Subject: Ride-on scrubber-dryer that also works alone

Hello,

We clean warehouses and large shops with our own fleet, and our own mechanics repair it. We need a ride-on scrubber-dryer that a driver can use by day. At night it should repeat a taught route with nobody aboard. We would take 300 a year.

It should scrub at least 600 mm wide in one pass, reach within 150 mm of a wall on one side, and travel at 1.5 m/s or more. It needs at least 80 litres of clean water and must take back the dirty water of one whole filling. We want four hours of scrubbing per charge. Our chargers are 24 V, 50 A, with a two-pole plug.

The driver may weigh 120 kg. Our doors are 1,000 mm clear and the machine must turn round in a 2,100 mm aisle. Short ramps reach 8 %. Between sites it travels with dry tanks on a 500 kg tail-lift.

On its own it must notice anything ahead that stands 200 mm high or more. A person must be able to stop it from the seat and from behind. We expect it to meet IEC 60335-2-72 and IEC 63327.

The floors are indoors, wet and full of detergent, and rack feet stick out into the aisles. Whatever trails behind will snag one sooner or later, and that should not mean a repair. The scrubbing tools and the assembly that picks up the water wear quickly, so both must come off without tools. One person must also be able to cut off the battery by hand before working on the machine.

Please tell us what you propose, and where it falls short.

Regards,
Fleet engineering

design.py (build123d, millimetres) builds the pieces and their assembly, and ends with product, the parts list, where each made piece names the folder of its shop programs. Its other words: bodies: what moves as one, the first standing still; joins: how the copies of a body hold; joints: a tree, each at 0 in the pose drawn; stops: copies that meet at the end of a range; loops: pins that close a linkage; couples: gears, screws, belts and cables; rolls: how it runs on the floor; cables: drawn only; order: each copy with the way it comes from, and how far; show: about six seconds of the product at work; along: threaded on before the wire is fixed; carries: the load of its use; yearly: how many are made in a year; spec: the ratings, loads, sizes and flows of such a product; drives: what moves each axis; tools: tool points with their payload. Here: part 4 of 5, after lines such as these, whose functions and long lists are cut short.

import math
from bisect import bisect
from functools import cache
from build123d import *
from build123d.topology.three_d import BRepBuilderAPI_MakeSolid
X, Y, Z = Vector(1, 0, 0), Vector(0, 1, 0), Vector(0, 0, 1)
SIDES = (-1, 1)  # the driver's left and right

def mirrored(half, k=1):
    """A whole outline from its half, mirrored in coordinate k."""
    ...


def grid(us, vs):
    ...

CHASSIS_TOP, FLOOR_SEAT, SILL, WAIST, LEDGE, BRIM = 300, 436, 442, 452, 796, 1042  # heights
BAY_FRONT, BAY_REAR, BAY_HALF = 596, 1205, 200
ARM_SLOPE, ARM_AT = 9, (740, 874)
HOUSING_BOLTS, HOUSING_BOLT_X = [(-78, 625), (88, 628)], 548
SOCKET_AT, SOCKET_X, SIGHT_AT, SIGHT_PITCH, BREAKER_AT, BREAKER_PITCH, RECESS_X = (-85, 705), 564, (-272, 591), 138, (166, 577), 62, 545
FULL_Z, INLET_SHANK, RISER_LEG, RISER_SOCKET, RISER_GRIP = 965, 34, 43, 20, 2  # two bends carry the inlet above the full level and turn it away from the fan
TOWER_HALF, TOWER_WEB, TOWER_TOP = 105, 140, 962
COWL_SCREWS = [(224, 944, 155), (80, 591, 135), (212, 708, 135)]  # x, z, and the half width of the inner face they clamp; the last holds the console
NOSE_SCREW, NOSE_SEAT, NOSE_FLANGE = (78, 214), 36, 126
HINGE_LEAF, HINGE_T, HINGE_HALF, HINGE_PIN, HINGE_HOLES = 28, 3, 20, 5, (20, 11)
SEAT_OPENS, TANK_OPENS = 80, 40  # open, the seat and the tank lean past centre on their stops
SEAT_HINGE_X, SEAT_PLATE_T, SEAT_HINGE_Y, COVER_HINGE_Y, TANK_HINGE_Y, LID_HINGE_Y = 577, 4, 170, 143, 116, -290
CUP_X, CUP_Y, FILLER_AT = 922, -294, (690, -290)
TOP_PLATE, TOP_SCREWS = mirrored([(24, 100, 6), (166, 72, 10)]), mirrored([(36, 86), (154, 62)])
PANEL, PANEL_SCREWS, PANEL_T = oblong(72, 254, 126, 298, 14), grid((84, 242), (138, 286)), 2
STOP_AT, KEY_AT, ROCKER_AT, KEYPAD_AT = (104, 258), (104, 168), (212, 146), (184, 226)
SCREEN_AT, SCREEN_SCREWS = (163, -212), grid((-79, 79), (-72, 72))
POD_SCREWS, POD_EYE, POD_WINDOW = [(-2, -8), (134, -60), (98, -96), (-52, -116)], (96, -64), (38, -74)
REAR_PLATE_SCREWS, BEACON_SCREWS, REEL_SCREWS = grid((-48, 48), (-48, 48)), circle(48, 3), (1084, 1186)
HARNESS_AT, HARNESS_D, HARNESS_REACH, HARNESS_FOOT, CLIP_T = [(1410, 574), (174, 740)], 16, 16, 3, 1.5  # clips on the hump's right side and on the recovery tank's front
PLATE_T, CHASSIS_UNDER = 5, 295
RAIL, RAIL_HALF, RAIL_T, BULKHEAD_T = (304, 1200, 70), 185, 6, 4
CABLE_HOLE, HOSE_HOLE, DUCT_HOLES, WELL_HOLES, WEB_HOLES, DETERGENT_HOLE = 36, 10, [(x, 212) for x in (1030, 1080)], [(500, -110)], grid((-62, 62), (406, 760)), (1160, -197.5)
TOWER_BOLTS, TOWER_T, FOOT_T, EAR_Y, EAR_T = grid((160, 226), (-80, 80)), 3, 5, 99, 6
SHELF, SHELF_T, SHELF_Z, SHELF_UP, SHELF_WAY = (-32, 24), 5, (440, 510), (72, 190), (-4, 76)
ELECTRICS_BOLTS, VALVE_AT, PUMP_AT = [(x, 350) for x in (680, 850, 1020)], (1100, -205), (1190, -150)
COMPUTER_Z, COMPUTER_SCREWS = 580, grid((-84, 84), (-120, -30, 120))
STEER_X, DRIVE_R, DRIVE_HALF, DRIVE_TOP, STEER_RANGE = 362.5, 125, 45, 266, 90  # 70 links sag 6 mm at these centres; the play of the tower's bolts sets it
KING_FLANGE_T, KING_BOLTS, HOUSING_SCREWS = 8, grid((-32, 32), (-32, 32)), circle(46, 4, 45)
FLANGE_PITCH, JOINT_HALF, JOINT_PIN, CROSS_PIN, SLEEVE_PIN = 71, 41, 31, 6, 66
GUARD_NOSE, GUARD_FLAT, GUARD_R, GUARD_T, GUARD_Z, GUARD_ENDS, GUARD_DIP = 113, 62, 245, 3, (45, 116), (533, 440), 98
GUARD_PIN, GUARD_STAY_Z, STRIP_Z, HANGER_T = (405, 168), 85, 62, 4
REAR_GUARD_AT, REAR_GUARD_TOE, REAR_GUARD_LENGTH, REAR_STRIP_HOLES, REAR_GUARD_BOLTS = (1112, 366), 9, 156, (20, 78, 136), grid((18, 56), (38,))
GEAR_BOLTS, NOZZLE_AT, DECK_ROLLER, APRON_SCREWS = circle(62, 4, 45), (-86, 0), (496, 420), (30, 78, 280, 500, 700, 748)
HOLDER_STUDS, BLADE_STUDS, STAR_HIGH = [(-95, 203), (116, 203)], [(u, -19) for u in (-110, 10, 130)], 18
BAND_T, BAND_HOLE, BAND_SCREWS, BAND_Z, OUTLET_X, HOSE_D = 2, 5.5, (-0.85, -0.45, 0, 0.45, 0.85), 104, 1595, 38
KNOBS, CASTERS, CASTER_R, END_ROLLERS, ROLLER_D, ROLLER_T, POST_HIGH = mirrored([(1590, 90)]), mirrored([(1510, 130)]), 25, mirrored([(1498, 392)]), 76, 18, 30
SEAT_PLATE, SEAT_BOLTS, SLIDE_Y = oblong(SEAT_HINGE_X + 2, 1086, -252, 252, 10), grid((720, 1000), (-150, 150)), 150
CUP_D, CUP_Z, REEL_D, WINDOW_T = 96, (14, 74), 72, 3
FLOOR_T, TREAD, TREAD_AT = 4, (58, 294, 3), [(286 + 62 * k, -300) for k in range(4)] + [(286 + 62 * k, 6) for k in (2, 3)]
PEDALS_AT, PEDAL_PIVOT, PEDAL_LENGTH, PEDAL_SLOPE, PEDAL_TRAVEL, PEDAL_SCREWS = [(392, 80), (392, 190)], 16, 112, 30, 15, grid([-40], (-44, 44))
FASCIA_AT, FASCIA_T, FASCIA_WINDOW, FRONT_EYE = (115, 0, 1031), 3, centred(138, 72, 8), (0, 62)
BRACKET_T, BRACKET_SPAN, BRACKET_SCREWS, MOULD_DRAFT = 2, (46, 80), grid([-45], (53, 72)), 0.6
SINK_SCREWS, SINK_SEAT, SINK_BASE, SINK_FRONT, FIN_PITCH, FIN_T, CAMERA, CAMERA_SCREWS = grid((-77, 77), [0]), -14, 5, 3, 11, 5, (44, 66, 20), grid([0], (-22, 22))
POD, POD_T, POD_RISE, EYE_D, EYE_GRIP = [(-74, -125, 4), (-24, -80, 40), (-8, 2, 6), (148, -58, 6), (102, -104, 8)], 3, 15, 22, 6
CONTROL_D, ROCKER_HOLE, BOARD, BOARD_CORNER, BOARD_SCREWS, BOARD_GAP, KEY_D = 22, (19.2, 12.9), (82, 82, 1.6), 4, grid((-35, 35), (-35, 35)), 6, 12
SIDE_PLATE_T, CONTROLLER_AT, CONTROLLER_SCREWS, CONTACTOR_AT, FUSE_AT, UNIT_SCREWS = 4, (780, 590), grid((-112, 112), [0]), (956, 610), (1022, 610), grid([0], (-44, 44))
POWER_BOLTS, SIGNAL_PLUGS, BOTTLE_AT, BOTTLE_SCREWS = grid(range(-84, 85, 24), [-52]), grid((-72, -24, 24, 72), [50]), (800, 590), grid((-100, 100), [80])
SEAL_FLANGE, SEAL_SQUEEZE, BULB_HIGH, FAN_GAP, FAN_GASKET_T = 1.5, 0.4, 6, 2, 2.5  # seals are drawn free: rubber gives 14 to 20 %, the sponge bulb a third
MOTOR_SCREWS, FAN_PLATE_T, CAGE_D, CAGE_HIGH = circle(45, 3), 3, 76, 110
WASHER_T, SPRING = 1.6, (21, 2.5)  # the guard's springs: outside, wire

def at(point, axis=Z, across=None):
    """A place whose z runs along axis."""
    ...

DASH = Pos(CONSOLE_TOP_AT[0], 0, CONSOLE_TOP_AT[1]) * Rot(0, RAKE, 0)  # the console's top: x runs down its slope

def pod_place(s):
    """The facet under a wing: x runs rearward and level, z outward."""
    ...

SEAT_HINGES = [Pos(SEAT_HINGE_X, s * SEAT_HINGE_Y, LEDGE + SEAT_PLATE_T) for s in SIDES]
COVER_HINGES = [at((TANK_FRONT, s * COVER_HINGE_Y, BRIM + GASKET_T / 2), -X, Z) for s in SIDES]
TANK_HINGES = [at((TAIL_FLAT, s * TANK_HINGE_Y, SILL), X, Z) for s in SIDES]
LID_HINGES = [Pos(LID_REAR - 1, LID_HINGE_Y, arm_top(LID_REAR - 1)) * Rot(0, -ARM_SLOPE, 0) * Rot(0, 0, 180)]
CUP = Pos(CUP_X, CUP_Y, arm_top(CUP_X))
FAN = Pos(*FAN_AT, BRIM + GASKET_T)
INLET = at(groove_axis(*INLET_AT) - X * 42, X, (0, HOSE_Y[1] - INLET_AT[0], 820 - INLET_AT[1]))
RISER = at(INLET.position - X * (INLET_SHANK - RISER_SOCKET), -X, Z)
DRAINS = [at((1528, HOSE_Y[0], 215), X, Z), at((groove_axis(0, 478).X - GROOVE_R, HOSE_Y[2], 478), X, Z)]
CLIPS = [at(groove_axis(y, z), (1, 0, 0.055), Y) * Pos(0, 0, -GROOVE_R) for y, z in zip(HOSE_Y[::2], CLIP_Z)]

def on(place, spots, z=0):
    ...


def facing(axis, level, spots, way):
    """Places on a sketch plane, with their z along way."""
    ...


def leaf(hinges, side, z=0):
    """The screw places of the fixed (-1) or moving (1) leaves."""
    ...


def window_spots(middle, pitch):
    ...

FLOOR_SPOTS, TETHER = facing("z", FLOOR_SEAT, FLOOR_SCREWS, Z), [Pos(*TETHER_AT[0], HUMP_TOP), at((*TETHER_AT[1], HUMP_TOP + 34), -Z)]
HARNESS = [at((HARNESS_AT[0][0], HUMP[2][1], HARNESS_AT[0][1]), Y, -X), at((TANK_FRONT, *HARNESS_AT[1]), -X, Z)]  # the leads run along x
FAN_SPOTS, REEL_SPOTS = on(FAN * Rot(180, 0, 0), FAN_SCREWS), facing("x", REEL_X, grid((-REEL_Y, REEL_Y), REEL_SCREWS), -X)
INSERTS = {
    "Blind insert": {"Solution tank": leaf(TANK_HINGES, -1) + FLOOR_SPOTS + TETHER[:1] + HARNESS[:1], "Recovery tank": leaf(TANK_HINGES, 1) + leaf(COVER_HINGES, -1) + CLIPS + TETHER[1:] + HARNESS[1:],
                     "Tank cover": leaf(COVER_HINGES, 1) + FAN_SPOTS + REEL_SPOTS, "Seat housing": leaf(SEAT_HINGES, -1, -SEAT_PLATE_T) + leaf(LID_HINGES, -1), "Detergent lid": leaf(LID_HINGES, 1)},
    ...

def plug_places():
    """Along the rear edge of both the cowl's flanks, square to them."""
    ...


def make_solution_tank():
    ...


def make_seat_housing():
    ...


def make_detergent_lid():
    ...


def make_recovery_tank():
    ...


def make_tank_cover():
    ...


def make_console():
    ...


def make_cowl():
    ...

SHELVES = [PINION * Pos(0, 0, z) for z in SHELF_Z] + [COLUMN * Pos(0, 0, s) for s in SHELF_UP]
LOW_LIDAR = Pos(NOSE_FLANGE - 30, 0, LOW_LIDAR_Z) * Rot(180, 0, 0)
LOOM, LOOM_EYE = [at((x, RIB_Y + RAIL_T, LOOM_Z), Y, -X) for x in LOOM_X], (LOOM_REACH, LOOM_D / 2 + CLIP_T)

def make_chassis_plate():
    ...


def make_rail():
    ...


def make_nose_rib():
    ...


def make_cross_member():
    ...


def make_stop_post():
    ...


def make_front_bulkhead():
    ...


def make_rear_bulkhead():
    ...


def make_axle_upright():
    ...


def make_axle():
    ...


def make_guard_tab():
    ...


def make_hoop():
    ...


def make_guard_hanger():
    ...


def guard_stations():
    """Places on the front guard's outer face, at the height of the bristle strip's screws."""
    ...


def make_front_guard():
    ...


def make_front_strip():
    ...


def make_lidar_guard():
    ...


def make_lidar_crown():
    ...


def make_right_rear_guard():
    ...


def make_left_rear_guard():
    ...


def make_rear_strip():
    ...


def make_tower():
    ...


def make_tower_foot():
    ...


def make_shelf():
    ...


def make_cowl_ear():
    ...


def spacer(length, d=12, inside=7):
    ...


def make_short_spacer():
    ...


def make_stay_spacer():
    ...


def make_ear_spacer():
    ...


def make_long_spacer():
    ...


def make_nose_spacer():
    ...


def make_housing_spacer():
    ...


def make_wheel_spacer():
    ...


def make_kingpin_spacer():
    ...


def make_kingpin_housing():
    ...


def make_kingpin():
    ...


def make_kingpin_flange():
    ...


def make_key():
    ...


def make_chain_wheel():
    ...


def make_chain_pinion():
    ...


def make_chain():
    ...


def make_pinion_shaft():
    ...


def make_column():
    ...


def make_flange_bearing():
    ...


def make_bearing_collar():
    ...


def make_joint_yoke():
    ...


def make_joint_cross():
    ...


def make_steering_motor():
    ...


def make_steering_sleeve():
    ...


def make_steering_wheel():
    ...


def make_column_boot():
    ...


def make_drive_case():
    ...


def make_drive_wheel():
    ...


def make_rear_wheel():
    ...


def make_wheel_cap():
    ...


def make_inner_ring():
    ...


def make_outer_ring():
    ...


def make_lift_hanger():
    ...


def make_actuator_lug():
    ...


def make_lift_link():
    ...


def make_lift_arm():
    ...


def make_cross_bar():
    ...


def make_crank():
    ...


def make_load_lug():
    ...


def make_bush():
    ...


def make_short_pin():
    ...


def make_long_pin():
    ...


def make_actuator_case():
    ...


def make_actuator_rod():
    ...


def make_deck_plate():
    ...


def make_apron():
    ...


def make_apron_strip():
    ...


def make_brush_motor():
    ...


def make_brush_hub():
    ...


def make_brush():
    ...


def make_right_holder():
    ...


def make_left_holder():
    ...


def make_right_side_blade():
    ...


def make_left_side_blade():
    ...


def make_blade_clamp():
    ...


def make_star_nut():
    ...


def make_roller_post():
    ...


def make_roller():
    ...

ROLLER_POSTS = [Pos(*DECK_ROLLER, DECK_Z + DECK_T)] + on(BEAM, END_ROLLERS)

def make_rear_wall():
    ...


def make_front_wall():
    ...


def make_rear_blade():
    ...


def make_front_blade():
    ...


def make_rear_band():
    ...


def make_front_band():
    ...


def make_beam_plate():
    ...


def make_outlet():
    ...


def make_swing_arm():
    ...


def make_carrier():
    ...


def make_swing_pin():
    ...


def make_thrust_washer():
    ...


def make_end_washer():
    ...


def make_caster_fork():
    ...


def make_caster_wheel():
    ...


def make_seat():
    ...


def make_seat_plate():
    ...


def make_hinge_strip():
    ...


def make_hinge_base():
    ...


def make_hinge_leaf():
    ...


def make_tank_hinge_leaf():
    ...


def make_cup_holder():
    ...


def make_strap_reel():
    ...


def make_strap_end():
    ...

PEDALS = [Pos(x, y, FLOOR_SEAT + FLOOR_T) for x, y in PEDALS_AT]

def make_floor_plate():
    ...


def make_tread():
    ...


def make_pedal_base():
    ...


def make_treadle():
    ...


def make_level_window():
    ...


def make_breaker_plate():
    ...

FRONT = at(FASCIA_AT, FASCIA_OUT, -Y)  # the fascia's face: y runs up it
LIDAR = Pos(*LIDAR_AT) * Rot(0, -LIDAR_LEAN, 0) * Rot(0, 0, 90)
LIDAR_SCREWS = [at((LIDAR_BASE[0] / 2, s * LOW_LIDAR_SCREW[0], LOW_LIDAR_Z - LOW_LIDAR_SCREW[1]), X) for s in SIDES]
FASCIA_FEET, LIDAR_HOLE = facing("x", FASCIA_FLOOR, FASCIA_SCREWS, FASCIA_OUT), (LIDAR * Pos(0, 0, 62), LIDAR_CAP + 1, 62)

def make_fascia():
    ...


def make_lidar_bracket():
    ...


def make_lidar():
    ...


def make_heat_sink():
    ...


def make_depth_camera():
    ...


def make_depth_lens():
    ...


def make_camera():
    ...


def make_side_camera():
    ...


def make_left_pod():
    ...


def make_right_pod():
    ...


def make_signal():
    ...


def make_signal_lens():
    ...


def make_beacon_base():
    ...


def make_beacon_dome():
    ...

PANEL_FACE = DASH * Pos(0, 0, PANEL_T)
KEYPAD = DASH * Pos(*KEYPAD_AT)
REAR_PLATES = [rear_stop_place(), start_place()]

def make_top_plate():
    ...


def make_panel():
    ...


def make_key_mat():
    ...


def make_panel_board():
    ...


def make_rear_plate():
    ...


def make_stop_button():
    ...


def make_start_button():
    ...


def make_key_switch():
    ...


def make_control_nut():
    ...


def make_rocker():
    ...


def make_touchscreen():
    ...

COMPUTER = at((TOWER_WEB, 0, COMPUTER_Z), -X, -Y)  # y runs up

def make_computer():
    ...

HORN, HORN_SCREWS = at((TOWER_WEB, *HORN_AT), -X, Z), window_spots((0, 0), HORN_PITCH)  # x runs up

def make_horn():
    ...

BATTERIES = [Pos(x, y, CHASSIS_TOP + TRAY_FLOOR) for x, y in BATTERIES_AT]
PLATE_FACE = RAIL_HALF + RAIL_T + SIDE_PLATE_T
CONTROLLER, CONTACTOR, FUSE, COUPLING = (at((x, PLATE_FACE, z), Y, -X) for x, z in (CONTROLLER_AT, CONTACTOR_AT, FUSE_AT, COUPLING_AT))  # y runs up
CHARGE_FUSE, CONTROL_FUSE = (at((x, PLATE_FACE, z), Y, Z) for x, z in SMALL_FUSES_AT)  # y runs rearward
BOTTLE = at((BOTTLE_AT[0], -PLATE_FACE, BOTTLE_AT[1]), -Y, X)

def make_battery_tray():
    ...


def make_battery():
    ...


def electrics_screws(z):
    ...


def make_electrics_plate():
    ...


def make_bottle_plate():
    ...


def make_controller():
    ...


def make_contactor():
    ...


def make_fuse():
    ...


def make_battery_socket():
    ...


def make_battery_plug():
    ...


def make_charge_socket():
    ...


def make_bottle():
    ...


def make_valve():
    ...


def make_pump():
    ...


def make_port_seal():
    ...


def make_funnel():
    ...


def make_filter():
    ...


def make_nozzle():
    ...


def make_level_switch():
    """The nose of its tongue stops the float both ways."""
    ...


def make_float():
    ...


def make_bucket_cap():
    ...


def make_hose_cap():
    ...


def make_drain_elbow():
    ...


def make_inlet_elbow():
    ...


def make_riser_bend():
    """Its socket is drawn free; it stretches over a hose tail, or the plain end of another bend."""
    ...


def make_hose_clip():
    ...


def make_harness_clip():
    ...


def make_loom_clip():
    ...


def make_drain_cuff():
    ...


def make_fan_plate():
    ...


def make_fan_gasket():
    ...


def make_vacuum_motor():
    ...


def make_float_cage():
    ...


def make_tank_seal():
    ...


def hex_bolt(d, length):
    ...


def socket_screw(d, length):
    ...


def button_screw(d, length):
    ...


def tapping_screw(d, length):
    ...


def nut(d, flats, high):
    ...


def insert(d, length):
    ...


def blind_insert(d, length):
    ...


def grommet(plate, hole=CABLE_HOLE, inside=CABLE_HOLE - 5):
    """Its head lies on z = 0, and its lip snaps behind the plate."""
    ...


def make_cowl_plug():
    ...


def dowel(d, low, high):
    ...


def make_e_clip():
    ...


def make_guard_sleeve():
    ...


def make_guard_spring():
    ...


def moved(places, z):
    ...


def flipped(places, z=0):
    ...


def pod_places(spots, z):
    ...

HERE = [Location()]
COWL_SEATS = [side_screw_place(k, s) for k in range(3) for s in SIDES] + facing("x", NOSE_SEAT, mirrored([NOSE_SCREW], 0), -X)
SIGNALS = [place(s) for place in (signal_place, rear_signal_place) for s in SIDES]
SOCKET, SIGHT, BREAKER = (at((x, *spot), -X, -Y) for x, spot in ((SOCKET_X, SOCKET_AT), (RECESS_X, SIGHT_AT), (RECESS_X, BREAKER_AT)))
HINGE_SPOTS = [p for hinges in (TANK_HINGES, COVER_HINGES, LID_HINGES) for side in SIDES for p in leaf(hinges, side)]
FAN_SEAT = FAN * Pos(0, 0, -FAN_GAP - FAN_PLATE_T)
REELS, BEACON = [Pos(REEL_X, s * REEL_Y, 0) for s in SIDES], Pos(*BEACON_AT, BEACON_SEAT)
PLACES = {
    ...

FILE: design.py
    "Drain elbow": DRAINS,
    "Electrics plate": [Pos(0, PLATE_FACE - SIDE_PLATE_T, 0)],
    "Bottle plate": [Pos(0, -PLATE_FACE, 0)],
    "Rail bolt": [p for s in SIDES for p in facing("y", s * RAIL_HALF, ELECTRICS_BOLTS, -Y * s)],
    "Controller": [CONTROLLER],
    "Contactor": [CONTACTOR],
    "Fuse": [FUSE],
    "Charge fuse": [CHARGE_FUSE],
    "Control fuse": [CONTROL_FUSE],
    "Battery socket": [COUPLING],
    "Battery plug": [COUPLING],
    "Electrics screw": electrics_screws(5),
    "Bottle": [BOTTLE],
    "Bottle screw": flipped(on(BOTTLE, BOTTLE_SCREWS, -SIDE_PLATE_T)),
    "Battery tray": [Pos(0, 0, CHASSIS_TOP)],
    "Battery": BATTERIES,
    # Floor
    "Floor plate": HERE,
    "Tread": [Pos(x, y, FLOOR_SEAT + FLOOR_T) for x, y in TREAD_AT],
    "Floor screw": moved(FLOOR_SPOTS, FLOOR_T),
    "Pedal base": PEDALS,
    "Treadle": [p * Pos(0, 0, PEDAL_PIVOT) * Rot(0, PEDAL_SLOPE, 0) for p in PEDALS],
    "Pedal stud": [q for p in PEDALS for q in on(p, PEDAL_SCREWS, -FLOOR_T)],
    "Pedal nut": [q for p in PEDALS for q in on(p, PEDAL_SCREWS, 5)],
    # Console, cowl and sensors
    "Computer": [COMPUTER],
    "Computer screw": on(COMPUTER, COMPUTER_SCREWS, 4),
    "Horn": [HORN],
    "Horn screw": on(HORN, HORN_SCREWS, 4),
    "Cable entry": flipped(on(Location(), DUCT_HOLES + WELL_HOLES, CHASSIS_UNDER)),
    "Hose grommet": flipped(on(Location(), [DETERGENT_HOLE], CHASSIS_UNDER)),
    "Grommet": [p for shelf in SHELVES for p in on(shelf, mirrored([SHELF_WAY]))],
    "Web grommet": facing("x", TOWER_WEB, WEB_HOLES, -X),
    "Loom clip": LOOM,
    "Loom screw": moved(LOOM, HARNESS_FOOT),
    "Console": HERE,
    "Cowl": HERE,
    "Cowl plug": plug_places(),
    "Short spacer": [at((COWL_SCREWS[2][0], s * TOWER_HALF, COWL_SCREWS[2][1]), Y * s) for s in SIDES],
    "Ear spacer": [at((COWL_SCREWS[1][0], s * EAR_Y, COWL_SCREWS[1][1]), Y * s) for s in SIDES],
    "Long spacer": [at((COWL_SCREWS[0][0], s * TOWER_HALF, COWL_SCREWS[0][1]), Y * s) for s in SIDES],
    "Nose spacer": facing("x", NOSE_FLANGE, mirrored([NOSE_SCREW], 0), -X),
    "Wide washer": COWL_SEATS + moved(ROLLER_POSTS, POST_HIGH + 12.4),
    "Top cowl screw": moved(COWL_SEATS[:2], WASHER_T),
    "Side screw": moved(COWL_SEATS[2:6], WASHER_T),
    "Nose screw": moved(COWL_SEATS[6:], WASHER_T),
    "Fascia": HERE,
    "Fascia screw": [foot * Pos(0, 0, FASCIA_T) for foot in FASCIA_FEET],
    "Lidar": [LIDAR, LOW_LIDAR],
    "Lidar bracket": [FRONT],
    "Lidar screw": [lidar * p * Pos(0, 0, t) for lidar, t in ((LIDAR, BRACKET_T), (LOW_LIDAR, PLATE_T)) for p in LIDAR_SCREWS],
    "Heat sink": [FRONT],
    "Sensor screw": flipped(on(FRONT, SINK_SCREWS, SINK_SEAT - SINK_BASE) + on(FRONT, BRACKET_SCREWS, SINK_SEAT - BRACKET_T)),
    "Depth camera": [FRONT * Pos(0, 0, SINK_SEAT)],
    "Depth lens": [FRONT * Pos(0, 0, SINK_SEAT)],
    "Camera screw": flipped(on(FRONT, CAMERA_SCREWS, SINK_SEAT - SINK_BASE)),
    "Camera": on(FRONT, [FRONT_EYE]) + pod_places([POD_EYE], POD_RISE),
    "Left pod": [pod_place(-1)],
    "Right pod": [pod_place(1)],
    "Side camera": pod_places([POD_WINDOW], 5),
    "Pod screw": pod_places(POD_SCREWS, POD_T),
    "Signal": SIGNALS,
    "Signal lens": SIGNALS,
    "Top plate": [DASH],
    "Panel": [DASH],
    "Panel screw": on(DASH, TOP_SCREWS + PANEL_SCREWS, PANEL_T),
    "Screen screw": on(DASH * Pos(*SCREEN_AT), SCREEN_SCREWS, 6),
    "Standoff": flipped(on(KEYPAD, BOARD_SCREWS, PANEL_T)),
    "Key mat": [KEYPAD],
    "Panel board": [KEYPAD * Pos(0, 0, -BOARD_GAP - BOARD[2])],
    "Board screw": flipped(on(KEYPAD, BOARD_SCREWS, -BOARD_GAP - BOARD[2])),
    "Stop button": [PANEL_FACE * Pos(*STOP_AT), REAR_PLATES[0] * Pos(0, 0, PANEL_T)],
    "Key switch": [PANEL_FACE * Pos(*KEY_AT)],
    "Start button": [REAR_PLATES[1] * Pos(0, 0, PANEL_T)],
    "Control nut": flipped(on(DASH, [STOP_AT, KEY_AT]) + REAR_PLATES),
    "Rocker": [PANEL_FACE * Pos(*ROCKER_AT)],
    "Touchscreen": [DASH * Pos(*SCREEN_AT)],
    # Seat housing and seat
    "Seat housing": HERE,
    "Housing spacer": facing("x", BAY_FRONT, HOUSING_BOLTS, -X),
    "Housing washer": facing("x", HOUSING_BOLT_X, HOUSING_BOLTS, -X),
    "Housing bolt": facing("x", HOUSING_BOLT_X - 2, HOUSING_BOLTS, -X),
    "Charge socket": [SOCKET],
    "Socket screw": on(SOCKET, window_spots((0, 0), 50), 3),
    "Level window": [SIGHT],
    "Breaker plate": [BREAKER],
    "Window screw": on(SIGHT, window_spots((0, 0), SIGHT_PITCH), WINDOW_T) + on(BREAKER, window_spots((0, 0), BREAKER_PITCH), PANEL_T),
    "Detergent lid": HERE,
    "Funnel": [Pos(*FILLER_AT, 800)],
    "Cup holder": [CUP],
    "Cup insert": [CUP * Rot(0, -ARM_SLOPE, 0)],
    "Cup screw": [CUP * Rot(0, -ARM_SLOPE, 0) * Pos(0, 0, 8)],
    "Hinge strip": [Pos(0, 0, LEDGE)],
    "Hinge base": SEAT_HINGES + LID_HINGES + COVER_HINGES,
    "Hinge leaf": SEAT_HINGES + LID_HINGES + COVER_HINGES,
    "Seat hinge screw": leaf(SEAT_HINGES, -1, HINGE_T),
    "Seat plate": [Pos(0, 0, LEDGE)],
    "Plate screw": leaf(SEAT_HINGES, 1, HINGE_T),
    "Seat": HERE,
    "Seat bolt": facing("z", LEDGE, SEAT_BOLTS, -Z),
    # Recovery tank and cover
    "Recovery tank": HERE,
    "Tank hinge base": TANK_HINGES,
    "Tank hinge leaf": TANK_HINGES,
    "Blind insert": sum(INSERTS["Blind insert"].values(), []),
    "Panel insert": sum(INSERTS["Panel insert"].values(), []),
    "Small insert": sum(INSERTS["Small insert"].values(), []),
    "Tether eye": TETHER,
    "Tether screw": moved(TETHER, 3),
    "Harness clip": HARNESS,
    "Harness screw": moved(HARNESS, HARNESS_FOOT),
    "Hinge screw": moved(HINGE_SPOTS, HINGE_T),
    "Inlet elbow": [INLET],
    "Riser bend": [RISER, RISER * at((RISER_LEG - RISER_SOCKET, 0, RISER_LEG), X, -Y)],
    "Hose clip": moved(CLIPS, 0.6),
    "Clip screw": moved(CLIPS, 3.6),
    "Drain cuff": [p * Pos(0, 0, HOSE_D / 2 + 10.6) * Rot(-90, 0, 0) for p in CLIPS],
    "Tank seal": HERE,
    "Tank cover": HERE,
    "Fan plate": [FAN_SEAT],
    "Fan gasket": [FAN_SEAT * Pos(0, 0, FAN_PLATE_T)],
    "Vacuum motor": [FAN],
    "Float cage": [FAN_SEAT],
    "Motor screw": flipped(on(FAN_SEAT, MOTOR_SCREWS, -3)),
    "Cover screw": moved(FAN_SPOTS, FAN_GAP + FAN_PLATE_T) + moved(REEL_SPOTS, 4),
    "Strap reel": REELS,
    "Strap end": REELS,
    "Beacon base": [BEACON],
    "Beacon dome": [BEACON],
    "Rear plate": REAR_PLATES,
    "Rear screw": [p for plate in REAR_PLATES for p in on(plate, REAR_PLATE_SCREWS, PANEL_T)] + on(BEACON, BEACON_SCREWS, 3),
}


def placed(name, piece):
    return [place * piece for place in PLACES[name]]


if __name__ == "__main__":
    assembly = Compound(children=[
        *placed("Chassis plate", make_chassis_plate()),  # Chassis plate
        *placed("Rail", make_rail()),  # Rail
        *placed("Front bulkhead", make_front_bulkhead()),  # Front bulkhead
        *placed("Weld nut", nut(8, 14, 6.5)),  # Weld nut
        *placed("Rear bulkhead", make_rear_bulkhead()),  # Rear bulkhead
        *placed("Nose rib", make_nose_rib()),  # Nose rib
        *placed("Cross member", make_cross_member()),  # Cross member
        *placed("Stop post", make_stop_post()),  # Stop post
        *placed("Axle upright", make_axle_upright()),  # Axle upright
        *placed("Axle", make_axle()),  # Axle
        *placed("Guard tab", make_guard_tab()),  # Guard tab
        *placed("Hoop", make_hoop()),  # Hoop
        *placed("Guard hanger", make_guard_hanger()),  # Guard hanger
        *placed("Lift hanger", make_lift_hanger()),  # Lift hanger
        *placed("Actuator lug", make_actuator_lug()),  # Actuator lug
        *placed("Front guard", make_front_guard()),  # Front guard
        *placed("Lidar guard", make_lidar_guard()),  # Lidar guard
        *placed("Lidar crown", make_lidar_crown()),  # Lidar crown
        *placed("Front strip", make_front_strip()),  # Front strip
        *placed("Guard sleeve", make_guard_sleeve()),  # Guard sleeve
        *placed("Guard spring", make_guard_spring()),  # Guard spring
        *placed("Guard washer", spacer(2.5, 24, 13)),  # Guard washer
        *placed("Stay spacer", make_stay_spacer()),  # Stay spacer
        *placed("Stay bolt", hex_bolt(6, 20)),  # Stay bolt
        *placed("Left rear guard", make_left_rear_guard()),  # Left rear guard
        *placed("Right rear guard", make_right_rear_guard()),  # Right rear guard
        *placed("Rear strip", make_rear_strip()),  # Rear strip
        *placed("Strip screw", hex_bolt(5, 8)),  # Strip screw
        *placed("Guard bolt", hex_bolt(6, 10)),  # Guard bolt
        *placed("Rear wheel", make_rear_wheel()),  # Rear wheel
        *placed("Inner ring", make_inner_ring()),  # Inner ring
        *placed("Outer ring", make_outer_ring()),  # Outer ring
        *placed("Wheel spacer", make_wheel_spacer()),  # Wheel spacer
        *placed("Axle washer", spacer(2.5, 30, 10.5)),  # Axle washer
        *placed("Axle bolt", hex_bolt(10, 20)),  # Axle bolt
        *placed("Wheel cap", make_wheel_cap()),  # Wheel cap
        *placed("Kingpin housing", make_kingpin_housing()),  # Kingpin housing
        *placed("Housing screw", socket_screw(8, 14)),  # Housing screw
        *placed("Kingpin", make_kingpin()),  # Kingpin
        *placed("Kingpin flange", make_kingpin_flange()),  # Kingpin flange
        *placed("Kingpin spacer", make_kingpin_spacer()),  # Kingpin spacer
        *placed("Drive case", make_drive_case()),  # Drive case
        *placed("Drive wheel", make_drive_wheel()),  # Drive wheel
        *placed("Drive bolt", socket_screw(8, 20)),  # Drive bolt
        *placed("Key", make_key()),  # Key
        *placed("Chain wheel", make_chain_wheel()),  # Chain wheel
        *placed("Kingpin washer", spacer(3, 37, 21)),  # Kingpin washer
        *placed("Kingpin nut", nut(20, 30, 24)),  # Kingpin nut
        *placed("Chain", make_chain()),  # Chain
        *placed("Chain pinion", make_chain_pinion()),  # Chain pinion
        *placed("Tower", make_tower()),  # Tower
        *placed("Tower foot", make_tower_foot()),  # Tower foot
        *placed("Shelf", make_shelf()),  # Shelf
        *placed("Cowl ear", make_cowl_ear()),  # Cowl ear
        *placed("Tower nut", nut(6, 11, 5)),  # Tower nut
        *placed("Tower bolt", hex_bolt(8, 16)),  # Tower bolt
        *placed("Flange bearing", make_flange_bearing()),  # Flange bearing
        *placed("Bearing collar", make_bearing_collar()),  # Bearing collar

        *placed("Set screw", dowel(6, -6, 0)),  # Set screw
        *placed("Flange screw", socket_screw(6, 12)),  # Flange screw
        *placed("Pinion shaft", make_pinion_shaft()),  # Pinion shaft
        *placed("Joint yoke", make_joint_yoke()),  # Joint yoke
        *placed("Joint cross", make_joint_cross()),  # Joint cross
        *placed("Column", make_column()),  # Column
        *placed("Steering motor", make_steering_motor()),  # Steering motor
        *placed("Steering sleeve", make_steering_sleeve()),  # Steering sleeve
        *placed("Cross pin", dowel(CROSS_PIN, 0, 32)),  # Cross pin
        *placed("Steering wheel", make_steering_wheel()),  # Steering wheel
        *placed("Column boot", make_column_boot()),  # Column boot
        *placed("Lift arm", make_lift_arm()),  # Lift arm
        *placed("Cross bar", make_cross_bar()),  # Cross bar
        *placed("Crank", make_crank()),  # Crank
        *placed("Lift link", make_lift_link()),  # Lift link
        *placed("Load lug", make_load_lug()),  # Load lug
        *placed("Bush", make_bush()),  # Bush
        *placed("Short pin", make_short_pin()),  # Short pin
        *placed("Long pin", make_long_pin()),  # Long pin
        *placed("E-clip", make_e_clip()),  # E-clip
        *placed("Deck actuator", make_actuator_case()),  # Deck actuator
        *placed("Deck rod", make_actuator_rod()),  # Deck rod
        *placed("Squeegee actuator", make_actuator_case()),  # Squeegee actuator
        *placed("Squeegee rod", make_actuator_rod()),  # Squeegee rod
        *placed("Deck plate", make_deck_plate()),  # Deck plate
        *placed("Apron", make_apron()),  # Apron
        *placed("Apron strip", make_apron_strip()),  # Apron strip
        *placed("Apron washer", spacer(1, 10, 5.3)),  # Apron washer
        *placed("Apron screw", button_screw(5, 10)),  # Apron screw
        *placed("Brush motor", make_brush_motor()),  # Brush motor
        *placed("Brush hub", make_brush_hub()),  # Brush hub
        *placed("Gearhead bolt", hex_bolt(8, 14)),  # Gearhead bolt
        *placed("Brush", make_brush()),  # Brush
        *placed("Nozzle", make_nozzle()),  # Nozzle
        *placed("Left holder", make_left_holder()),  # Left holder
        *placed("Right holder", make_right_holder()),  # Right holder
        *placed("Left side blade", make_left_side_blade()),  # Left side blade
        *placed("Right side blade", make_right_side_blade()),  # Right side blade
        *placed("Blade stud", dowel(6, 0, 20)),  # Blade stud
        *placed("Blade clamp", make_blade_clamp()),  # Blade clamp
        *placed("Blade nut", nut(6, 10, 7)),  # Blade nut
        *placed("Holder bolt", hex_bolt(8, 90)),  # Holder bolt
        *placed("Holder nut", nut(8, 13, 4)),  # Holder nut
        *placed("Star nut", make_star_nut()),  # Star nut
        *placed("Roller post", make_roller_post()),  # Roller post
        *placed("Roller", make_roller()),  # Roller
        *placed("Roller screw", button_screw(5, 50)),  # Roller screw
        *placed("Carrier", make_carrier()),  # Carrier
        *placed("Swing pin", make_swing_pin()),  # Swing pin
        *placed("Thrust washer", make_thrust_washer()),  # Thrust washer
        *placed("End washer", make_end_washer()),  # End washer
        *placed("Swing nut", nut(12, 18, 14.4)),  # Swing nut
        *placed("Swing arm", make_swing_arm()),  # Swing arm
        *placed("Caster fork", make_caster_fork()),  # Caster fork
        *placed("Caster wheel", make_caster_wheel()),  # Caster wheel
        *placed("Caster nut", nut(8, 13, 9.2)),  # Caster nut
        *placed("Beam plate", make_beam_plate()),  # Beam plate
        *placed("Rear wall", make_rear_wall()),  # Rear wall
        *placed("Front wall", make_front_wall()),  # Front wall
        *placed("Outlet", make_outlet()),  # Outlet
        *placed("Rear blade", make_rear_blade()),  # Rear blade
        *placed("Front blade", make_front_blade()),  # Front blade
        *placed("Rear band", make_rear_band()),  # Rear band
        *placed("Front band", make_front_band()),  # Front band
        *placed("Band screw", hex_bolt(5, 12)),  # Band screw
        *placed("Knob bolt", hex_bolt(8, 30)),  # Knob bolt
        *placed("Solution tank", make_solution_tank()),  # Solution tank
        *placed("Tank insert", blind_insert(8, 14)),  # Tank insert
        *placed("Tank bolt", hex_bolt(8, 16)),  # Tank bolt
        *placed("Bucket cap", make_bucket_cap()),  # Bucket cap
        *placed("Hose cap", make_hose_cap()),  # Hose cap
        *placed("Level switch", make_level_switch()),  # Level switch
        *placed("Float", make_float()),  # Float
        *placed("Port seal", make_port_seal()),  # Port seal
        *placed("Filter", make_filter()),  # Filter
        *placed("Valve", make_valve()),  # Valve
        *placed("Pump", make_pump()),  # Pump
        *placed("Water screw", button_screw(5, 8)),  # Water screw
        *placed("Drain elbow", make_drain_elbow()),  # Drain elbow
        *placed("Electrics plate", make_electrics_plate()),  # Electrics plate
        *placed("Bottle plate", make_bottle_plate()),  # Bottle plate
        *placed("Rail bolt", hex_bolt(5, 10)),  # Rail bolt
        *placed("Controller", make_controller()),  # Controller
        *placed("Contactor", make_contactor()),  # Contactor
        *placed("Fuse", make_fuse()),  # Fuse
        *placed("Charge fuse", make_fuse()),  # Charge fuse
        *placed("Control fuse", make_fuse()),  # Control fuse
        *placed("Battery socket", make_battery_socket()),  # Battery socket
        *placed("Battery plug", make_battery_plug()),  # Battery plug
        *placed("Electrics screw", button_screw(5, 10)),  # Electrics screw
        *placed("Bottle", make_bottle()),  # Bottle
        *placed("Bottle screw", button_screw(6, 12)),  # Bottle screw
        *placed("Battery tray", make_battery_tray()),  # Battery tray
        *placed("Battery", make_battery()),  # Battery
        *placed("Floor plate", make_floor_plate()),  # Floor plate
        *placed("Tread", make_tread()),  # Tread
        *placed("Floor screw", button_screw(5, 12)),  # Floor screw
        *placed("Pedal base", make_pedal_base()),  # Pedal base
        *placed("Treadle", make_treadle()),  # Treadle
        *placed("Pedal stud", dowel(6, 0, 16)),  # Pedal stud
        *placed("Pedal nut", nut(6, 10, 7)),  # Pedal nut
        *placed("Computer", make_computer()),  # Computer
        *placed("Computer screw", socket_screw(4, 8)),  # Computer screw
        *placed("Horn", make_horn()),  # Horn
        *placed("Horn screw", socket_screw(4, 8)),  # Horn screw
        *placed("Cable entry", grommet(PLATE_T, inside=23)),  # Cable entry
        *placed("Hose grommet", grommet(PLATE_T, HOSE_HOLE, 6)),  # Hose grommet
        *placed("Grommet", grommet(SHELF_T)),  # Grommet
        *placed("Web grommet", grommet(TOWER_T)),  # Web grommet
        *placed("Loom clip", make_loom_clip()),  # Loom clip
        *placed("Loom screw", button_screw(5, 10)),  # Loom screw
        *placed("Console", make_console()),  # Console
        *placed("Cowl", make_cowl()),  # Cowl
        *placed("Cowl plug", make_cowl_plug()),  # Cowl plug
        *placed("Short spacer", make_short_spacer()),  # Short spacer
        *placed("Ear spacer", make_ear_spacer()),  # Ear spacer
        *placed("Long spacer", make_long_spacer()),  # Long spacer
        *placed("Nose spacer", make_nose_spacer()),  # Nose spacer
        *placed("Wide washer", spacer(WASHER_T, 18, 6.4)),  # Wide washer
        *placed("Top cowl screw", button_screw(6, 70)),  # Top cowl screw
        *placed("Side screw", button_screw(6, 50)),  # Side screw
        *placed("Nose screw", socket_screw(6, 100)),  # Nose screw
        *placed("Fascia", make_fascia()),  # Fascia
        *placed("Fascia screw", button_screw(4, 8)),  # Fascia screw
        *placed("Lidar", make_lidar()),  # Lidar
        *placed("Lidar bracket", make_lidar_bracket()),  # Lidar bracket
        *placed("Lidar screw", socket_screw(4, 10)),  # Lidar screw
        *placed("Heat sink", make_heat_sink()),  # Heat sink
        *placed("Sensor screw", tapping_screw(3.5, 13)),  # Sensor screw
        *placed("Depth camera", make_depth_camera()),  # Depth camera
        *placed("Depth lens", make_depth_lens()),  # Depth lens
        *placed("Camera screw", socket_screw(4, 12)),  # Camera screw
        *placed("Camera", make_camera()),  # Camera
        *placed("Left pod", make_left_pod()),  # Left pod
        *placed("Right pod", make_right_pod()),  # Right pod
        *placed("Side camera", make_side_camera()),  # Side camera
        *placed("Pod screw", button_screw(3, 8)),  # Pod screw
        *placed("Signal", make_signal()),  # Signal
        *placed("Signal lens", make_signal_lens()),  # Signal lens
        *placed("Top plate", make_top_plate()),  # Top plate
        *placed("Panel", make_panel()),  # Panel
        *placed("Panel screw", button_screw(4, 8)),  # Panel screw
        *placed("Screen screw", button_screw(4, 12)),  # Screen screw
        *placed("Standoff", spacer(8, 4.2, 3)),  # Standoff
        *placed("Key mat", make_key_mat()),  # Key mat
        *placed("Panel board", make_panel_board()),  # Panel board
        *placed("Board screw", socket_screw(3, 6)),  # Board screw
        *placed("Stop button", make_stop_button()),  # Stop button
        *placed("Key switch", make_key_switch()),  # Key switch
        *placed("Start button", make_start_button()),  # Start button
        *placed("Control nut", make_control_nut()),  # Control nut
        *placed("Rocker", make_rocker()),  # Rocker
        *placed("Touchscreen", make_touchscreen()),  # Touchscreen
        *placed("Seat housing", make_seat_housing()),  # Seat housing
        *placed("Housing spacer", make_housing_spacer()),  # Housing spacer
        *placed("Housing washer", spacer(2, 24, 8.4)),  # Housing washer
        *placed("Housing bolt", hex_bolt(8, 60)),  # Housing bolt
        *placed("Charge socket", make_charge_socket()),  # Charge socket
        *placed("Socket screw", button_screw(3, 8)),  # Socket screw
        *placed("Level window", make_level_window()),  # Level window
        *placed("Breaker plate", make_breaker_plate()),  # Breaker plate
        *placed("Window screw", button_screw(4, 8)),  # Window screw
        *placed("Detergent lid", make_detergent_lid()),  # Detergent lid
        *placed("Funnel", make_funnel()),  # Funnel
        *placed("Cup holder", make_cup_holder()),  # Cup holder
        *placed("Cup insert", insert(6, 6)),  # Cup insert
        *placed("Cup screw", button_screw(6, 16)),  # Cup screw
        *placed("Hinge strip", make_hinge_strip()),  # Hinge strip
        *placed("Hinge base", make_hinge_base()),  # Hinge base
        *placed("Hinge leaf", make_hinge_leaf()),  # Hinge leaf
        *placed("Seat hinge screw", button_screw(5, 16)),  # Seat hinge screw
        *placed("Seat plate", make_seat_plate()),  # Seat plate
        *placed("Plate screw", button_screw(5, 8)),  # Plate screw
        *placed("Seat", make_seat()),  # Seat
        *placed("Seat bolt", hex_bolt(8, 20)),  # Seat bolt
        *placed("Recovery tank", make_recovery_tank()),  # Recovery tank
        *placed("Tank hinge base", make_hinge_base()),  # Tank hinge base
        *placed("Tank hinge leaf", make_tank_hinge_leaf()),  # Tank hinge leaf
        *placed("Blind insert", blind_insert(5, 11)),  # Blind insert
        *placed("Panel insert", insert(4, 5)),  # Panel insert
        *placed("Small insert", insert(3, 5)),  # Small insert
        *placed("Tether eye", spacer(3, 12, 5.3)),  # Tether eye
        *placed("Tether screw", button_screw(5, 12)),  # Tether screw
        *placed("Harness clip", make_harness_clip()),  # Harness clip
        *placed("Harness screw", button_screw(5, 12)),  # Harness screw
        *placed("Hinge screw", button_screw(5, 12)),  # Hinge screw
        *placed("Inlet elbow", make_inlet_elbow()),  # Inlet elbow
        *placed("Riser bend", make_riser_bend()),  # Riser bend
        *placed("Hose clip", make_hose_clip()),  # Hose clip
        *placed("Clip screw", button_screw(5, 12)),  # Clip screw
        *placed("Drain cuff", make_drain_cuff()),  # Drain cuff
        *placed("Tank seal", make_tank_seal()),  # Tank seal
        *placed("Tank cover", make_tank_cover()),  # Tank cover
        *placed("Fan plate", make_fan_plate()),  # Fan plate
        *placed("Fan gasket", make_fan_gasket()),  # Fan gasket
        *placed("Vacuum motor", make_vacuum_motor()),  # Vacuum motor
        *placed("Float cage", make_float_cage()),  # Float cage
        *placed("Motor screw", button_screw(5, 16)),  # Motor screw
        *placed("Cover screw", button_screw(5, 12)),  # Cover screw
        *placed("Strap reel", make_strap_reel()),  # Strap reel
        *placed("Strap end", make_strap_end()),  # Strap end
        *placed("Beacon base", make_beacon_base()),  # Beacon base
        *placed("Beacon dome", make_beacon_dome()),  # Beacon dome
        *placed("Rear plate", make_rear_plate()),  # Rear plate
        *placed("Rear screw", button_screw(4, 8)),  # Rear screw
    ])


# ---------------------------------------------------------------- the product
STEEL, STAINLESS, EPDM = "mild steel S235", "stainless steel 304", "rubber EPDM"
GREY, BLACK, ZINC, RED, AMBER = "#8a8c8e plastic", "#202122 paint", "zinc steel", "#c23a48 rubber", "#f09a14 plastic"
DRIVE_UNIT = "drive wheel with geared motor 24 V 850 W, 22:1, tyre 250 x 90, with spring brake and encoder"
STEERING_UNIT = "hollow-shaft geared steering motor 24 V 100 W, 12 Nm, back-drivable, with encoder"
BRUSH_UNIT = "right-angle geared brush motor 24 V 450 W, 210 rpm, with hexagon hub"
DECK_UNIT = "linear actuator 24 V 4 A, 2500 N, stroke 40, self-locking, with limit switches"
SQUEEGEE_UNIT = DECK_UNIT + ", pull only"
TORQUE_HINGE = f"torque hinge 40 x 56, 4 Nm, with a stop at {SEAT_OPENS} degrees"
FLANGE_UNIT, UNIVERSAL_JOINT, CASTER_UNIT = "flange bearing unit, bore 20", "universal joint, bores 20", "fixed castor 50 mm, M8 stem"
PEDAL_UNIT, DEPTH_UNIT, FLOAT_UNIT = "floor pedal with return spring and Hall sensor, 5 V", "depth camera 5 V 4 W, USB", "float switch 24 V, push-in 20 mm"
SIGNAL_UNIT, BEACON_UNIT, REEL_UNIT = "amber marker lamp 24 V 1 W, push-in 19 mm", "amber LED beacon 24 V 5 W", "retracting barrier strap, 1.2 m"
COUPLING_UNIT = "single-pole battery connector 180 A, plug and socket"
PITCH = {4: 0.7, 5: 0.8, 6: 1, 8: 1.25, 22: 1.5}


def xyz(point):
    return [round(v, 4) for v in (point.position if isinstance(point, Location) else Vector(point))]


def axis_of(place, way=Z):
    return xyz((place * Pos(way)).position - place.position)


def thread(male, d, place, depth):
    return {"male": male, "d": d, "pitch": PITCH[d], "from": xyz(place), "to": xyz(place * Pos(0, 0, -depth))}


def tapped(places, d, depth):
    return [thread(False, d, p, depth) for p in places]


def made(material, finish):
    return {"material": material, "finish": finish}


def bought(name, finish=None, grams=None, threads=None, **more):
    return {key: value for key, value in {"bought": name, "finish": finish, "grams": grams, "threads": threads, **more}.items() if value}


def copies(name, *numbers):
    """The named copies of a piece, or all of them."""
    return [f"{name}-{k}" for k in numbers or range(1, len(PLACES[name]) + 1)]


def every(*names):
    return [copy for name in names for copy in copies(name)]


def span(first, last):
    return range(first, last + 1)


def joined(kind, pieces, hosts):
    """Joins pieces to one host, or each to its own."""
    return [[piece, hosts if isinstance(hosts, str) else hosts[k], kind] for k, piece in enumerate(pieces)]


def hinge(name, on_body, place, way=Z, moves=None, **more):
    return {"name": name, "type": "hinge", "on": on_body, "moves": moves or name, "at": xyz(place), "axis": axis_of(place, way), **more}


def put(pieces, way=None, travel=None, then=(), **more):
    """One step. It comes from way; then lists the moves that lead on outward from there."""
    route = {"path": [xyz(move) for move in (Vector(way) * travel, *then)]} if then else {"from": xyz(way), "travel": travel} if way else {}
    return [{"put": [pieces] if isinstance(pieces, str) else pieces, **route, **more}]


def fit(name, travel, *numbers, way=Z, then=()):
    """Brings copies in along their own axes; those that come the same way share a step."""
    steps = {}
    for copy in copies(name, *numbers):
        steps.setdefault(tuple(axis_of(PLACES[name][int(copy.rsplit("-", 1)[1]) - 1], way)), []).append(copy)
    return [step for axis, pieces in steps.items() for step in put(pieces, axis, travel, then)]


def group(name, steps, way=None, travel=None, **more):
    return [{"group": name, "steps": steps}] + put("@" + name, way, travel, **more)


def inserts_in(moulding):
    """The numbers of a moulding's inserts, by kind."""
    hosts = {kind: [host for host, places in table.items() for _ in places] for kind, table in INSERTS.items()}
    return {kind: [k for k, host in enumerate(names, 1) if host == moulding] for kind, names in hosts.items() if moulding in names}


def inserts(moulding):
    return [copy for kind, numbers in inserts_in(moulding).items() for copy in copies(kind, *numbers)]


def with_inserts(moulding, way=None, travel=None):
    return put(f"{moulding}-1", way, travel) + [step for kind, numbers in inserts_in(moulding).items() for step in fit(kind, 40, *numbers)]


CONTROL_THREAD = [thread(True, CONTROL_D, Location(), 16)]
PIECES = {
    # Chassis and guards
    "Chassis plate": made(STEEL, BLACK),
    "Rail": made(STEEL, BLACK),
    "Front bulkhead": made(STEEL, BLACK),
    "Weld nut": bought("weld nut DIN 929 M8", "steel", 6, tapped([Pos(0, 0, 6.5)], 8, 6.5), material=STEEL),
    "Rear bulkhead": made(STEEL, BLACK),
    "Nose rib": made(STEEL, BLACK),
    "Cross member": made(STEEL, BLACK),
    "Stop post": made(STEEL, BLACK),
    "Axle upright": made(STEEL, BLACK),
    "Axle": made("structural steel S355", BLACK),
    "Guard tab": made(STEEL, BLACK),
    "Hoop": made(STEEL, BLACK),
    "Guard hanger": made(STEEL, BLACK),
    "Lift hanger": made(STEEL, BLACK),
    "Actuator lug": made(STEEL, BLACK),
    "Front guard": made(STEEL, BLACK),
    "Lidar guard": made(STEEL, BLACK),
    "Lidar crown": made(STEEL, BLACK),
    "Front strip": bought("nylon strip brush, formed to the guard", "black plastic", 520, tapped(moved(guard_stations(), -GUARD_T), 5, 4)),
    "Guard sleeve": made(STEEL, ZINC),
    "Guard spring": made("stainless steel 304", "stainless steel"),
    "Guard washer": bought("ISO7089 M12"),
    "Stay spacer": made(STEEL, ZINC),
    "Stay bolt": bought("ISO4017 M6x20"),
    "Left rear guard": made(STEEL, BLACK),
    "Right rear guard": made(STEEL, BLACK),
    "Rear strip": bought("nylon strip brush 156 mm", "black plastic", 70, tapped(facing("y", GUARD_T, grid(REAR_STRIP_HOLES, [STRIP_Z]), -Y), 5, 4)),
    "Strip screw": bought("ISO4017 M5x8", "blackened steel"),
    "Guard bolt": bought("ISO4017 M6x10"),
    # Wheels
    "Rear wheel": bought("wheel 254 x 64, grey polyurethane tyre, seats for two 6205, lugs for a cap", "#58595b plastic", 3200),
    "Inner ring": bought("BEARING 6205"),
    "Outer ring": bought("BEARING 6205"),
    "Wheel spacer": made(STEEL, ZINC),
    "Axle washer": bought("washer ISO 7093 M10", ZINC, 12),
    "Axle bolt": bought("ISO4017 M10x20"),
    "Wheel cap": made("ABS", "#2a2b2c plastic"),
    # Steering and traction
    "Kingpin housing": made(STEEL, ZINC),
    "Housing screw": bought("ISO4762 M8x14"),
    "Kingpin": made("alloy steel 42CrMo4", ZINC),
    "Kingpin flange": made(STEEL, ZINC),
    "Kingpin spacer": made(STEEL, ZINC),
    "Drive case": bought(DRIVE_UNIT, "#7d7f81 paint", 21000, tapped(on(Location(), KING_BOLTS, DRIVE_TOP), 8, 13)),
    "Drive wheel": bought(DRIVE_UNIT, "#7a2a20 plastic", 6500),
    "Drive bolt": bought("ISO4762 M8x20"),
    "Key": bought("parallel key DIN 6885 A 8 x 7 x 19", "steel", 8),
    "Chain wheel": bought("sprocket ISO 06B, 57 teeth, bore 25 with keyway", "blackened steel", 950),
    "Kingpin washer": bought("ISO7089 M20"),
    "Kingpin nut": bought("ISO10511 M20x1.5"),
    "Chain": bought("roller chain ISO 06B, 70 links", "steel", 300),
    "Chain pinion": bought("sprocket ISO 06B, 15 teeth, bore 20 with cross hole", "blackened steel", 140),
    "Tower": made(STEEL, BLACK),
    "Tower foot": made(STEEL, BLACK),
    "Shelf": made(STEEL, BLACK),
    "Cowl ear": made(STEEL, BLACK),
    "Tower nut": bought("weld nut DIN 929 M6", "steel", 3, tapped([Pos(0, 0, 5)], 6, 5), material=STEEL),
    "Tower bolt": bought("ISO4017 M8x16"),
    "Flange bearing": bought(FLANGE_UNIT, "zinc", 110),
    "Bearing collar": bought(FLANGE_UNIT, "steel", 70, tapped([at((16, 0, 21), X)], 6, 6)),
    "Set screw": bought("ISO4026 M6x6"),
    "Flange screw": bought("ISO4762 M6x12"),
    "Pinion shaft": made("steel C45", ZINC),
    "Joint yoke": bought(UNIVERSAL_JOINT, "steel", 170),
    "Joint cross": bought(UNIVERSAL_JOINT, "steel", 40),
    "Column": made("steel C45", ZINC),
    "Steering motor": bought(STEERING_UNIT, "black paint", 2300),
    "Steering sleeve": bought(STEERING_UNIT, "steel", 300),
    "Cross pin": bought("ISO2338 6x32"),
    "Steering wheel": bought("steering wheel 310 mm, polyurethane on steel", "black plastic", 1100),
    "Column boot": bought("bellows for a 20 mm shaft", "black rubber", 50, material="rubber"),
    # Lifts
    "Lift arm": made(STEEL, BLACK),
    "Cross bar": made(STEEL, BLACK),
    "Crank": made(STEEL, BLACK),
    "Lift link": made(STEEL, BLACK),
    "Load lug": made(STEEL, BLACK),
    "Bush": bought("flanged plain bush 12 x 16 x 8", "#d8d2b8 plastic", 2, material="acetal (POM)"),
    "Short pin": made("stainless steel 303", "stainless steel"),
    "Long pin": made("stainless steel 303", "stainless steel"),
    "E-clip": bought("DIN6799 9"),
    "Deck actuator": bought(DECK_UNIT, "black paint", 1300),
    "Deck rod": bought(DECK_UNIT, "chrome", 350),
    "Squeegee actuator": bought(SQUEEGEE_UNIT, "black paint", 1300),
    "Squeegee rod": bought(SQUEEGEE_UNIT, "chrome", 350),
    # Scrub deck
    "Deck plate": made(STEEL, BLACK),
    "Apron": made("rubber NR", "black rubber"),
    "Apron strip": made(STEEL, BLACK),
    "Apron washer": bought("ISO7089 M5"),
    "Apron screw": bought("ISO7380 M5x10", "stainless steel"),
    "Brush motor": bought(BRUSH_UNIT, "black paint", 8200, tapped(flipped(on(Location(), GEAR_BOLTS)), 8, 12)),
    "Brush hub": bought(BRUSH_UNIT, "steel", 600),
    "Gearhead bolt": bought("ISO4017 M8x14"),
    "Brush": bought("disc brush 330 mm, polypropylene, snap-on", "#303234 plastic", 1500, material="PP"),
    "Nozzle": bought("barbed push-in hose nozzle 10 mm", "black rubber", 4, material=EPDM),
    "Left holder": made(STEEL, BLACK),
    "Right holder": made(STEEL, BLACK),
    "Left side blade": made("rubber NR", RED),
    "Right side blade": made("rubber NR", RED),
    "Blade stud": bought("STUD M6x20", "blackened steel"),
    "Blade clamp": made(STAINLESS, "stainless steel"),
    "Blade nut": bought("ISO7040 M6"),
    "Holder bolt": bought("ISO4017 M8x90"),
    "Holder nut": bought("ISO4035 M8"),
    "Star nut": bought("star knob 40 mm, M8 through", "#3a3b3d plastic", 22, tapped([Pos(0, 0, STAR_HIGH)], 8, STAR_HIGH)),
    "Roller post": made("stainless steel 303", "stainless steel"),
    "Roller": made("acetal (POM)", "#a9abad plastic"),
    "Roller screw": bought("ISO7380 M5x50", "stainless steel"),
    # Squeegee
    "Carrier": made(STEEL, BLACK),
    "Swing pin": made(STEEL, BLACK),
    "Thrust washer": made("acetal (POM)", "white plastic"),
    "End washer": made(STAINLESS, "stainless steel"),
    "Swing nut": bought("ISO7040 M12"),
    "Swing arm": made(STAINLESS, "stainless steel"),
    "Caster fork": bought(CASTER_UNIT, "stainless steel", 90, [thread(True, 8, Pos(0, 0, 17), 17)]),
    "Caster wheel": bought(CASTER_UNIT, "#a9abad plastic", 40),
    "Caster nut": bought("ISO7040 M8"),
    "Beam plate": made(STAINLESS, "stainless steel"),
    "Rear wall": made(STAINLESS, "stainless steel"),
    "Front wall": made(STAINLESS, "stainless steel"),
    "Outlet": made(STAINLESS, "stainless steel"),
    "Rear blade": made("rubber NR", RED),
    "Front blade": made("rubber NR", RED),
    "Rear band": made(STAINLESS, "stainless steel"),
    "Front band": made(STAINLESS, "stainless steel"),
    "Band screw": bought("ISO4017 M5x12", "stainless steel"),
    "Knob bolt": bought("ISO4017 M8x30"),
    # Solution tank, supply and plumbing
    "Solution tank": made("HDPE", GREY),
    "Tank insert": bought("knurled closed-end heat-set insert M8", "brass", 8, tapped(HERE, 8, 13)),
    "Tank bolt": bought("ISO4017 M8x16"),
    "Bucket cap": bought("vented push-in tank cap 100 mm", "black rubber", 90, material=EPDM),
    "Hose cap": bought("push-in hose filler 40 mm with non-return valve and cap", "black rubber", 35, material=EPDM),
    "Level switch": bought(FLOAT_UNIT, "white plastic", 20),
    "Float": bought(FLOAT_UNIT, "white plastic", 5),
    "Port seal": bought("tank grommet 20 x 16 for a 6 mm wall", "black rubber", 3, material=EPDM),
    "Filter": bought("in-line filter with shut-off cock, 12 mm hose", "black plastic", 110),
    "Valve": bought("solenoid valve 24 V 8 W, 12 mm hose", "black plastic", 220),
    "Pump": bought("peristaltic detergent pump 24 V 5 W", "black plastic", 200),
    "Water screw": bought("ISO7380 M5x8"),
    "Drain elbow": bought("barbed push-in hose elbow 30 mm", "black rubber", 25, material=EPDM),
    "Electrics plate": made(STEEL, BLACK),
    "Bottle plate": made(STEEL, BLACK),
    "Rail bolt": bought("ISO4017 M5x10"),
    "Controller": bought("scrubber motor controller 24 V with CAN: traction 150 A, brushes 120 A, vacuum 50 A, steering 20 A, actuators 2 x 7 A", "aluminium", 1900),
    "Contactor": bought("main contactor 24 V 200 A", "black plastic", 450),
    "Fuse": bought("fuse 150 A in its holder", "black plastic", 120),
    "Charge fuse": bought("fuse 63 A in its holder", "black plastic", 110),
    "Control fuse": bought("fuse 10 A in its holder", "black plastic", 100),
    "Battery socket": bought(COUPLING_UNIT, "#b01c1c plastic", 95),
    "Battery plug": bought(COUPLING_UNIT, "#b01c1c plastic", 80),
    "Electrics screw": bought("ISO7380 M5x10"),
    "Bottle": bought("detergent canister 2.2 L with M6 inserts", "white plastic", 260, tapped(flipped(on(Location(), BOTTLE_SCREWS)), 6, 10)),
    "Bottle screw": bought("ISO7380 M6x12"),
    "Battery tray": made("HDPE", "black plastic"),
    "Battery": bought("AGM battery 6 V 285 Ah, M8 terminals", "#3c3e40 plastic", 41000),
    # Floor
    "Floor plate": made(STEEL, BLACK),
    "Tread": made("rubber NR", "black rubber"),
    "Floor screw": bought("ISO7380 M5x12", "blackened steel"),
    "Pedal base": bought(PEDAL_UNIT, "black paint", 330),
    "Treadle": bought(PEDAL_UNIT, "black plastic", 120),
    "Pedal stud": bought("STUD M6x16", "blackened steel"),
    "Pedal nut": bought("ISO7040 M6"),
    # Console, cowl and sensors
    "Computer": bought("navigation computer 24 V 60 W with fan, inertial sensor and modem", "black paint", 3200),
    "Computer screw": bought("ISO4762 M4x8"),
    "Horn": bought("electronic horn 24 V 5 W, 95 dB", "black plastic", 90),
    "Horn screw": bought("ISO4762 M4x8"),
    "Cable entry": bought("split cable entry grommet with strain relief, 36 mm", "black rubber", 8, material=EPDM),
    "Hose grommet": bought("snap-in grommet 10 mm for 5 mm plate", "black rubber", 1, material=EPDM),
    "Grommet": bought("snap-in grommet 36 mm for 5 mm plate", "black rubber", 4, material=EPDM),
    "Web grommet": bought("snap-in grommet 36 mm for 3 mm plate", "black rubber", 3, material=EPDM),
    "Loom clip": bought("P-clip 22 mm, M5", "black plastic", 4, material="PA6"),
    "Loom screw": bought("ISO7380 M5x10"),
    "Console": made("HDPE", GREY),
    "Cowl": made("HDPE", GREY),
    "Cowl plug": bought("snap-in blanking plug 5 mm", "black rubber", 0.2, material=EPDM),
    "Short spacer": made(STEEL, ZINC),
    "Ear spacer": made(STEEL, ZINC),
    "Long spacer": made(STEEL, ZINC),
    "Nose spacer": made(STEEL, ZINC),
    "Wide washer": bought("washer ISO 7093 M6", "stainless steel", 3),
    "Top cowl screw": bought("ISO7380 M6x70", "stainless steel"),
    "Side screw": bought("ISO7380 M6x50", "stainless steel"),
    "Nose screw": bought("ISO4762 M6x100", "stainless steel"),
    "Fascia": made("PC-ABS", "black plastic"),
    "Fascia screw": bought("ISO7380 M4x8", "blackened steel"),
    "Lidar": bought("2D lidar 24 V 4 W, 270 degrees, 10 m, Ethernet", "black plastic", 250, tapped(LIDAR_SCREWS, 4, 10)),
    "Lidar bracket": made(STEEL, BLACK),
    "Lidar screw": bought("ISO4762 M4x10"),
    "Heat sink": made("aluminium 6061-T6", "#d8561c anodised aluminium"),
    "Sensor screw": bought("TAPPING 3.5x13"),
    "Depth camera": bought(DEPTH_UNIT, "#4a4c4e paint", 140, tapped(flipped(on(Location(), CAMERA_SCREWS)), 4, 9)),
    "Depth lens": bought(DEPTH_UNIT, "#2a6fa8 plastic", 2),
    "Camera screw": bought("ISO4762 M4x12"),
    "Camera": bought("2D camera 5 V 1 W, USB, snap-in 22 mm", "#303234 plastic", 15, material="PA6"),
    "Left pod": made("PA12", "black plastic"),
    "Right pod": made("PA12", "black plastic"),
    "Side camera": bought("time-of-flight depth camera 5 V 3 W, USB, snap-in 24 mm", "#1c2026 plastic", 40, material="PA6"),
    "Pod screw": bought("ISO7380 M3x8"),
    "Signal": bought(SIGNAL_UNIT, "black rubber", 12),
    "Signal lens": bought(SIGNAL_UNIT, AMBER, 2),
    "Top plate": made(STEEL, BLACK),
    "Panel": made(STEEL, BLACK),
    "Panel screw": bought("ISO7380 M4x8", "blackened steel"),
    "Screen screw": bought("ISO7380 M4x12", "blackened steel"),
    "Standoff": bought("STANDOFF M3x8"),
    "Key mat": made("silicone", "#2f5f9e rubber"),
    "Panel board": made("FR4", "green"),
    "Board screw": bought("ISO4762 M3x6"),
    "Stop button": bought("emergency stop switch 22 mm, twist release, 24 V 6 A", "#c8201c plastic", 60, CONTROL_THREAD),
    "Key switch": bought("key switch 22 mm, 24 V 6 A", "stainless steel", 70, CONTROL_THREAD),
    "Start button": bought("push button switch 22 mm, 24 V", "#2456b0 plastic", 40, CONTROL_THREAD),
    "Control nut": bought("panel nut M22 x 1.5", "black plastic", 3, [thread(False, CONTROL_D, Pos(0, 0, 5), 5)]),
    "Rocker": bought("SWITCH rocker"),
    "Touchscreen": bought("touchscreen 7 inch, 24 V 6 W", "#16181a plastic", 550),
    # Seat housing and seat
    "Seat housing": made("HDPE", GREY),
    "Housing spacer": made(STEEL, ZINC),
    "Housing washer": bought("washer ISO 7093 M8", "stainless steel", 6),
    "Housing bolt": bought("ISO4017 M8x60"),
    "Charge socket": bought("charging socket 24 V 50 A, two poles", "#b01c1c plastic", 60),
    "Socket screw": bought("ISO7380 M3x8"),
    "Level window": made("acrylic", "clear"),
    "Breaker plate": made(STAINLESS, "stainless steel"),
    "Window screw": bought("ISO7380 M4x8"),
    "Detergent lid": made("HDPE", GREY),
    "Funnel": bought("push-in filler funnel 30 mm, 12 mm hose", "black rubber", 8, material=EPDM),
    "Cup holder": bought("cup holder 96 mm", "black plastic", 110),
    "Cup insert": bought("INSERT M6x6"),
    "Cup screw": bought("ISO7380 M6x16"),
    "Hinge strip": made(STEEL, BLACK),
    "Hinge base": bought(TORQUE_HINGE, BLACK, 45),
    "Hinge leaf": bought(TORQUE_HINGE, BLACK, 35),
    "Seat hinge screw": bought("ISO7380 M5x16", "blackened steel"),
    "Seat plate": made(STEEL, BLACK),
    "Plate screw": bought("ISO7380 M5x8", "blackened steel"),
    "Seat": bought("vinyl pan seat on slides, with seat switch 24 V", "#1b1b1c plastic", 8500, tapped(facing("z", LEDGE + SEAT_PLATE_T, SEAT_BOLTS, -Z), 8, 20)),
    "Seat bolt": bought("ISO4017 M8x20"),
    # Recovery tank and cover
    "Recovery tank": made("HDPE", GREY),
    "Tank hinge base": bought("stop hinge 40 x 56, 40 degrees", BLACK, 45),
    "Tank hinge leaf": bought("stop hinge 40 x 56, 40 degrees", BLACK, 35),
    "Blind insert": bought("knurled closed-end heat-set insert M5", "brass", 4, tapped(HERE, 5, 10)),
    "Panel insert": bought("INSERT M4x5"),
    "Small insert": bought("INSERT M3x5"),
    "Tether eye": bought("eye terminal 5 mm of a wire rope lanyard", "stainless steel", 2),
    "Tether screw": bought("ISO7380 M5x12", "stainless steel"),
    "Harness clip": bought("P-clip 16 mm, M5", "black plastic", 3, material="PA6"),
    "Harness screw": bought("ISO7380 M5x12", "stainless steel"),
    "Hinge screw": bought("ISO7380 M5x12", "stainless steel"),
    "Inlet elbow": bought("barbed push-in hose elbow 38 mm", "black rubber", 40, material=EPDM),
    "Riser bend": bought("push-on rubber elbow 38 mm with socket", "black rubber", 28, material=EPDM),
    "Hose clip": bought("hose clip 42 mm", "black plastic", 10, material="PA6"),
    "Clip screw": bought("ISO7380 M5x12", "stainless steel"),
    "Drain cuff": bought("drain hose cuff with stopper, 38 mm", "black rubber", 90, material="TPE"),
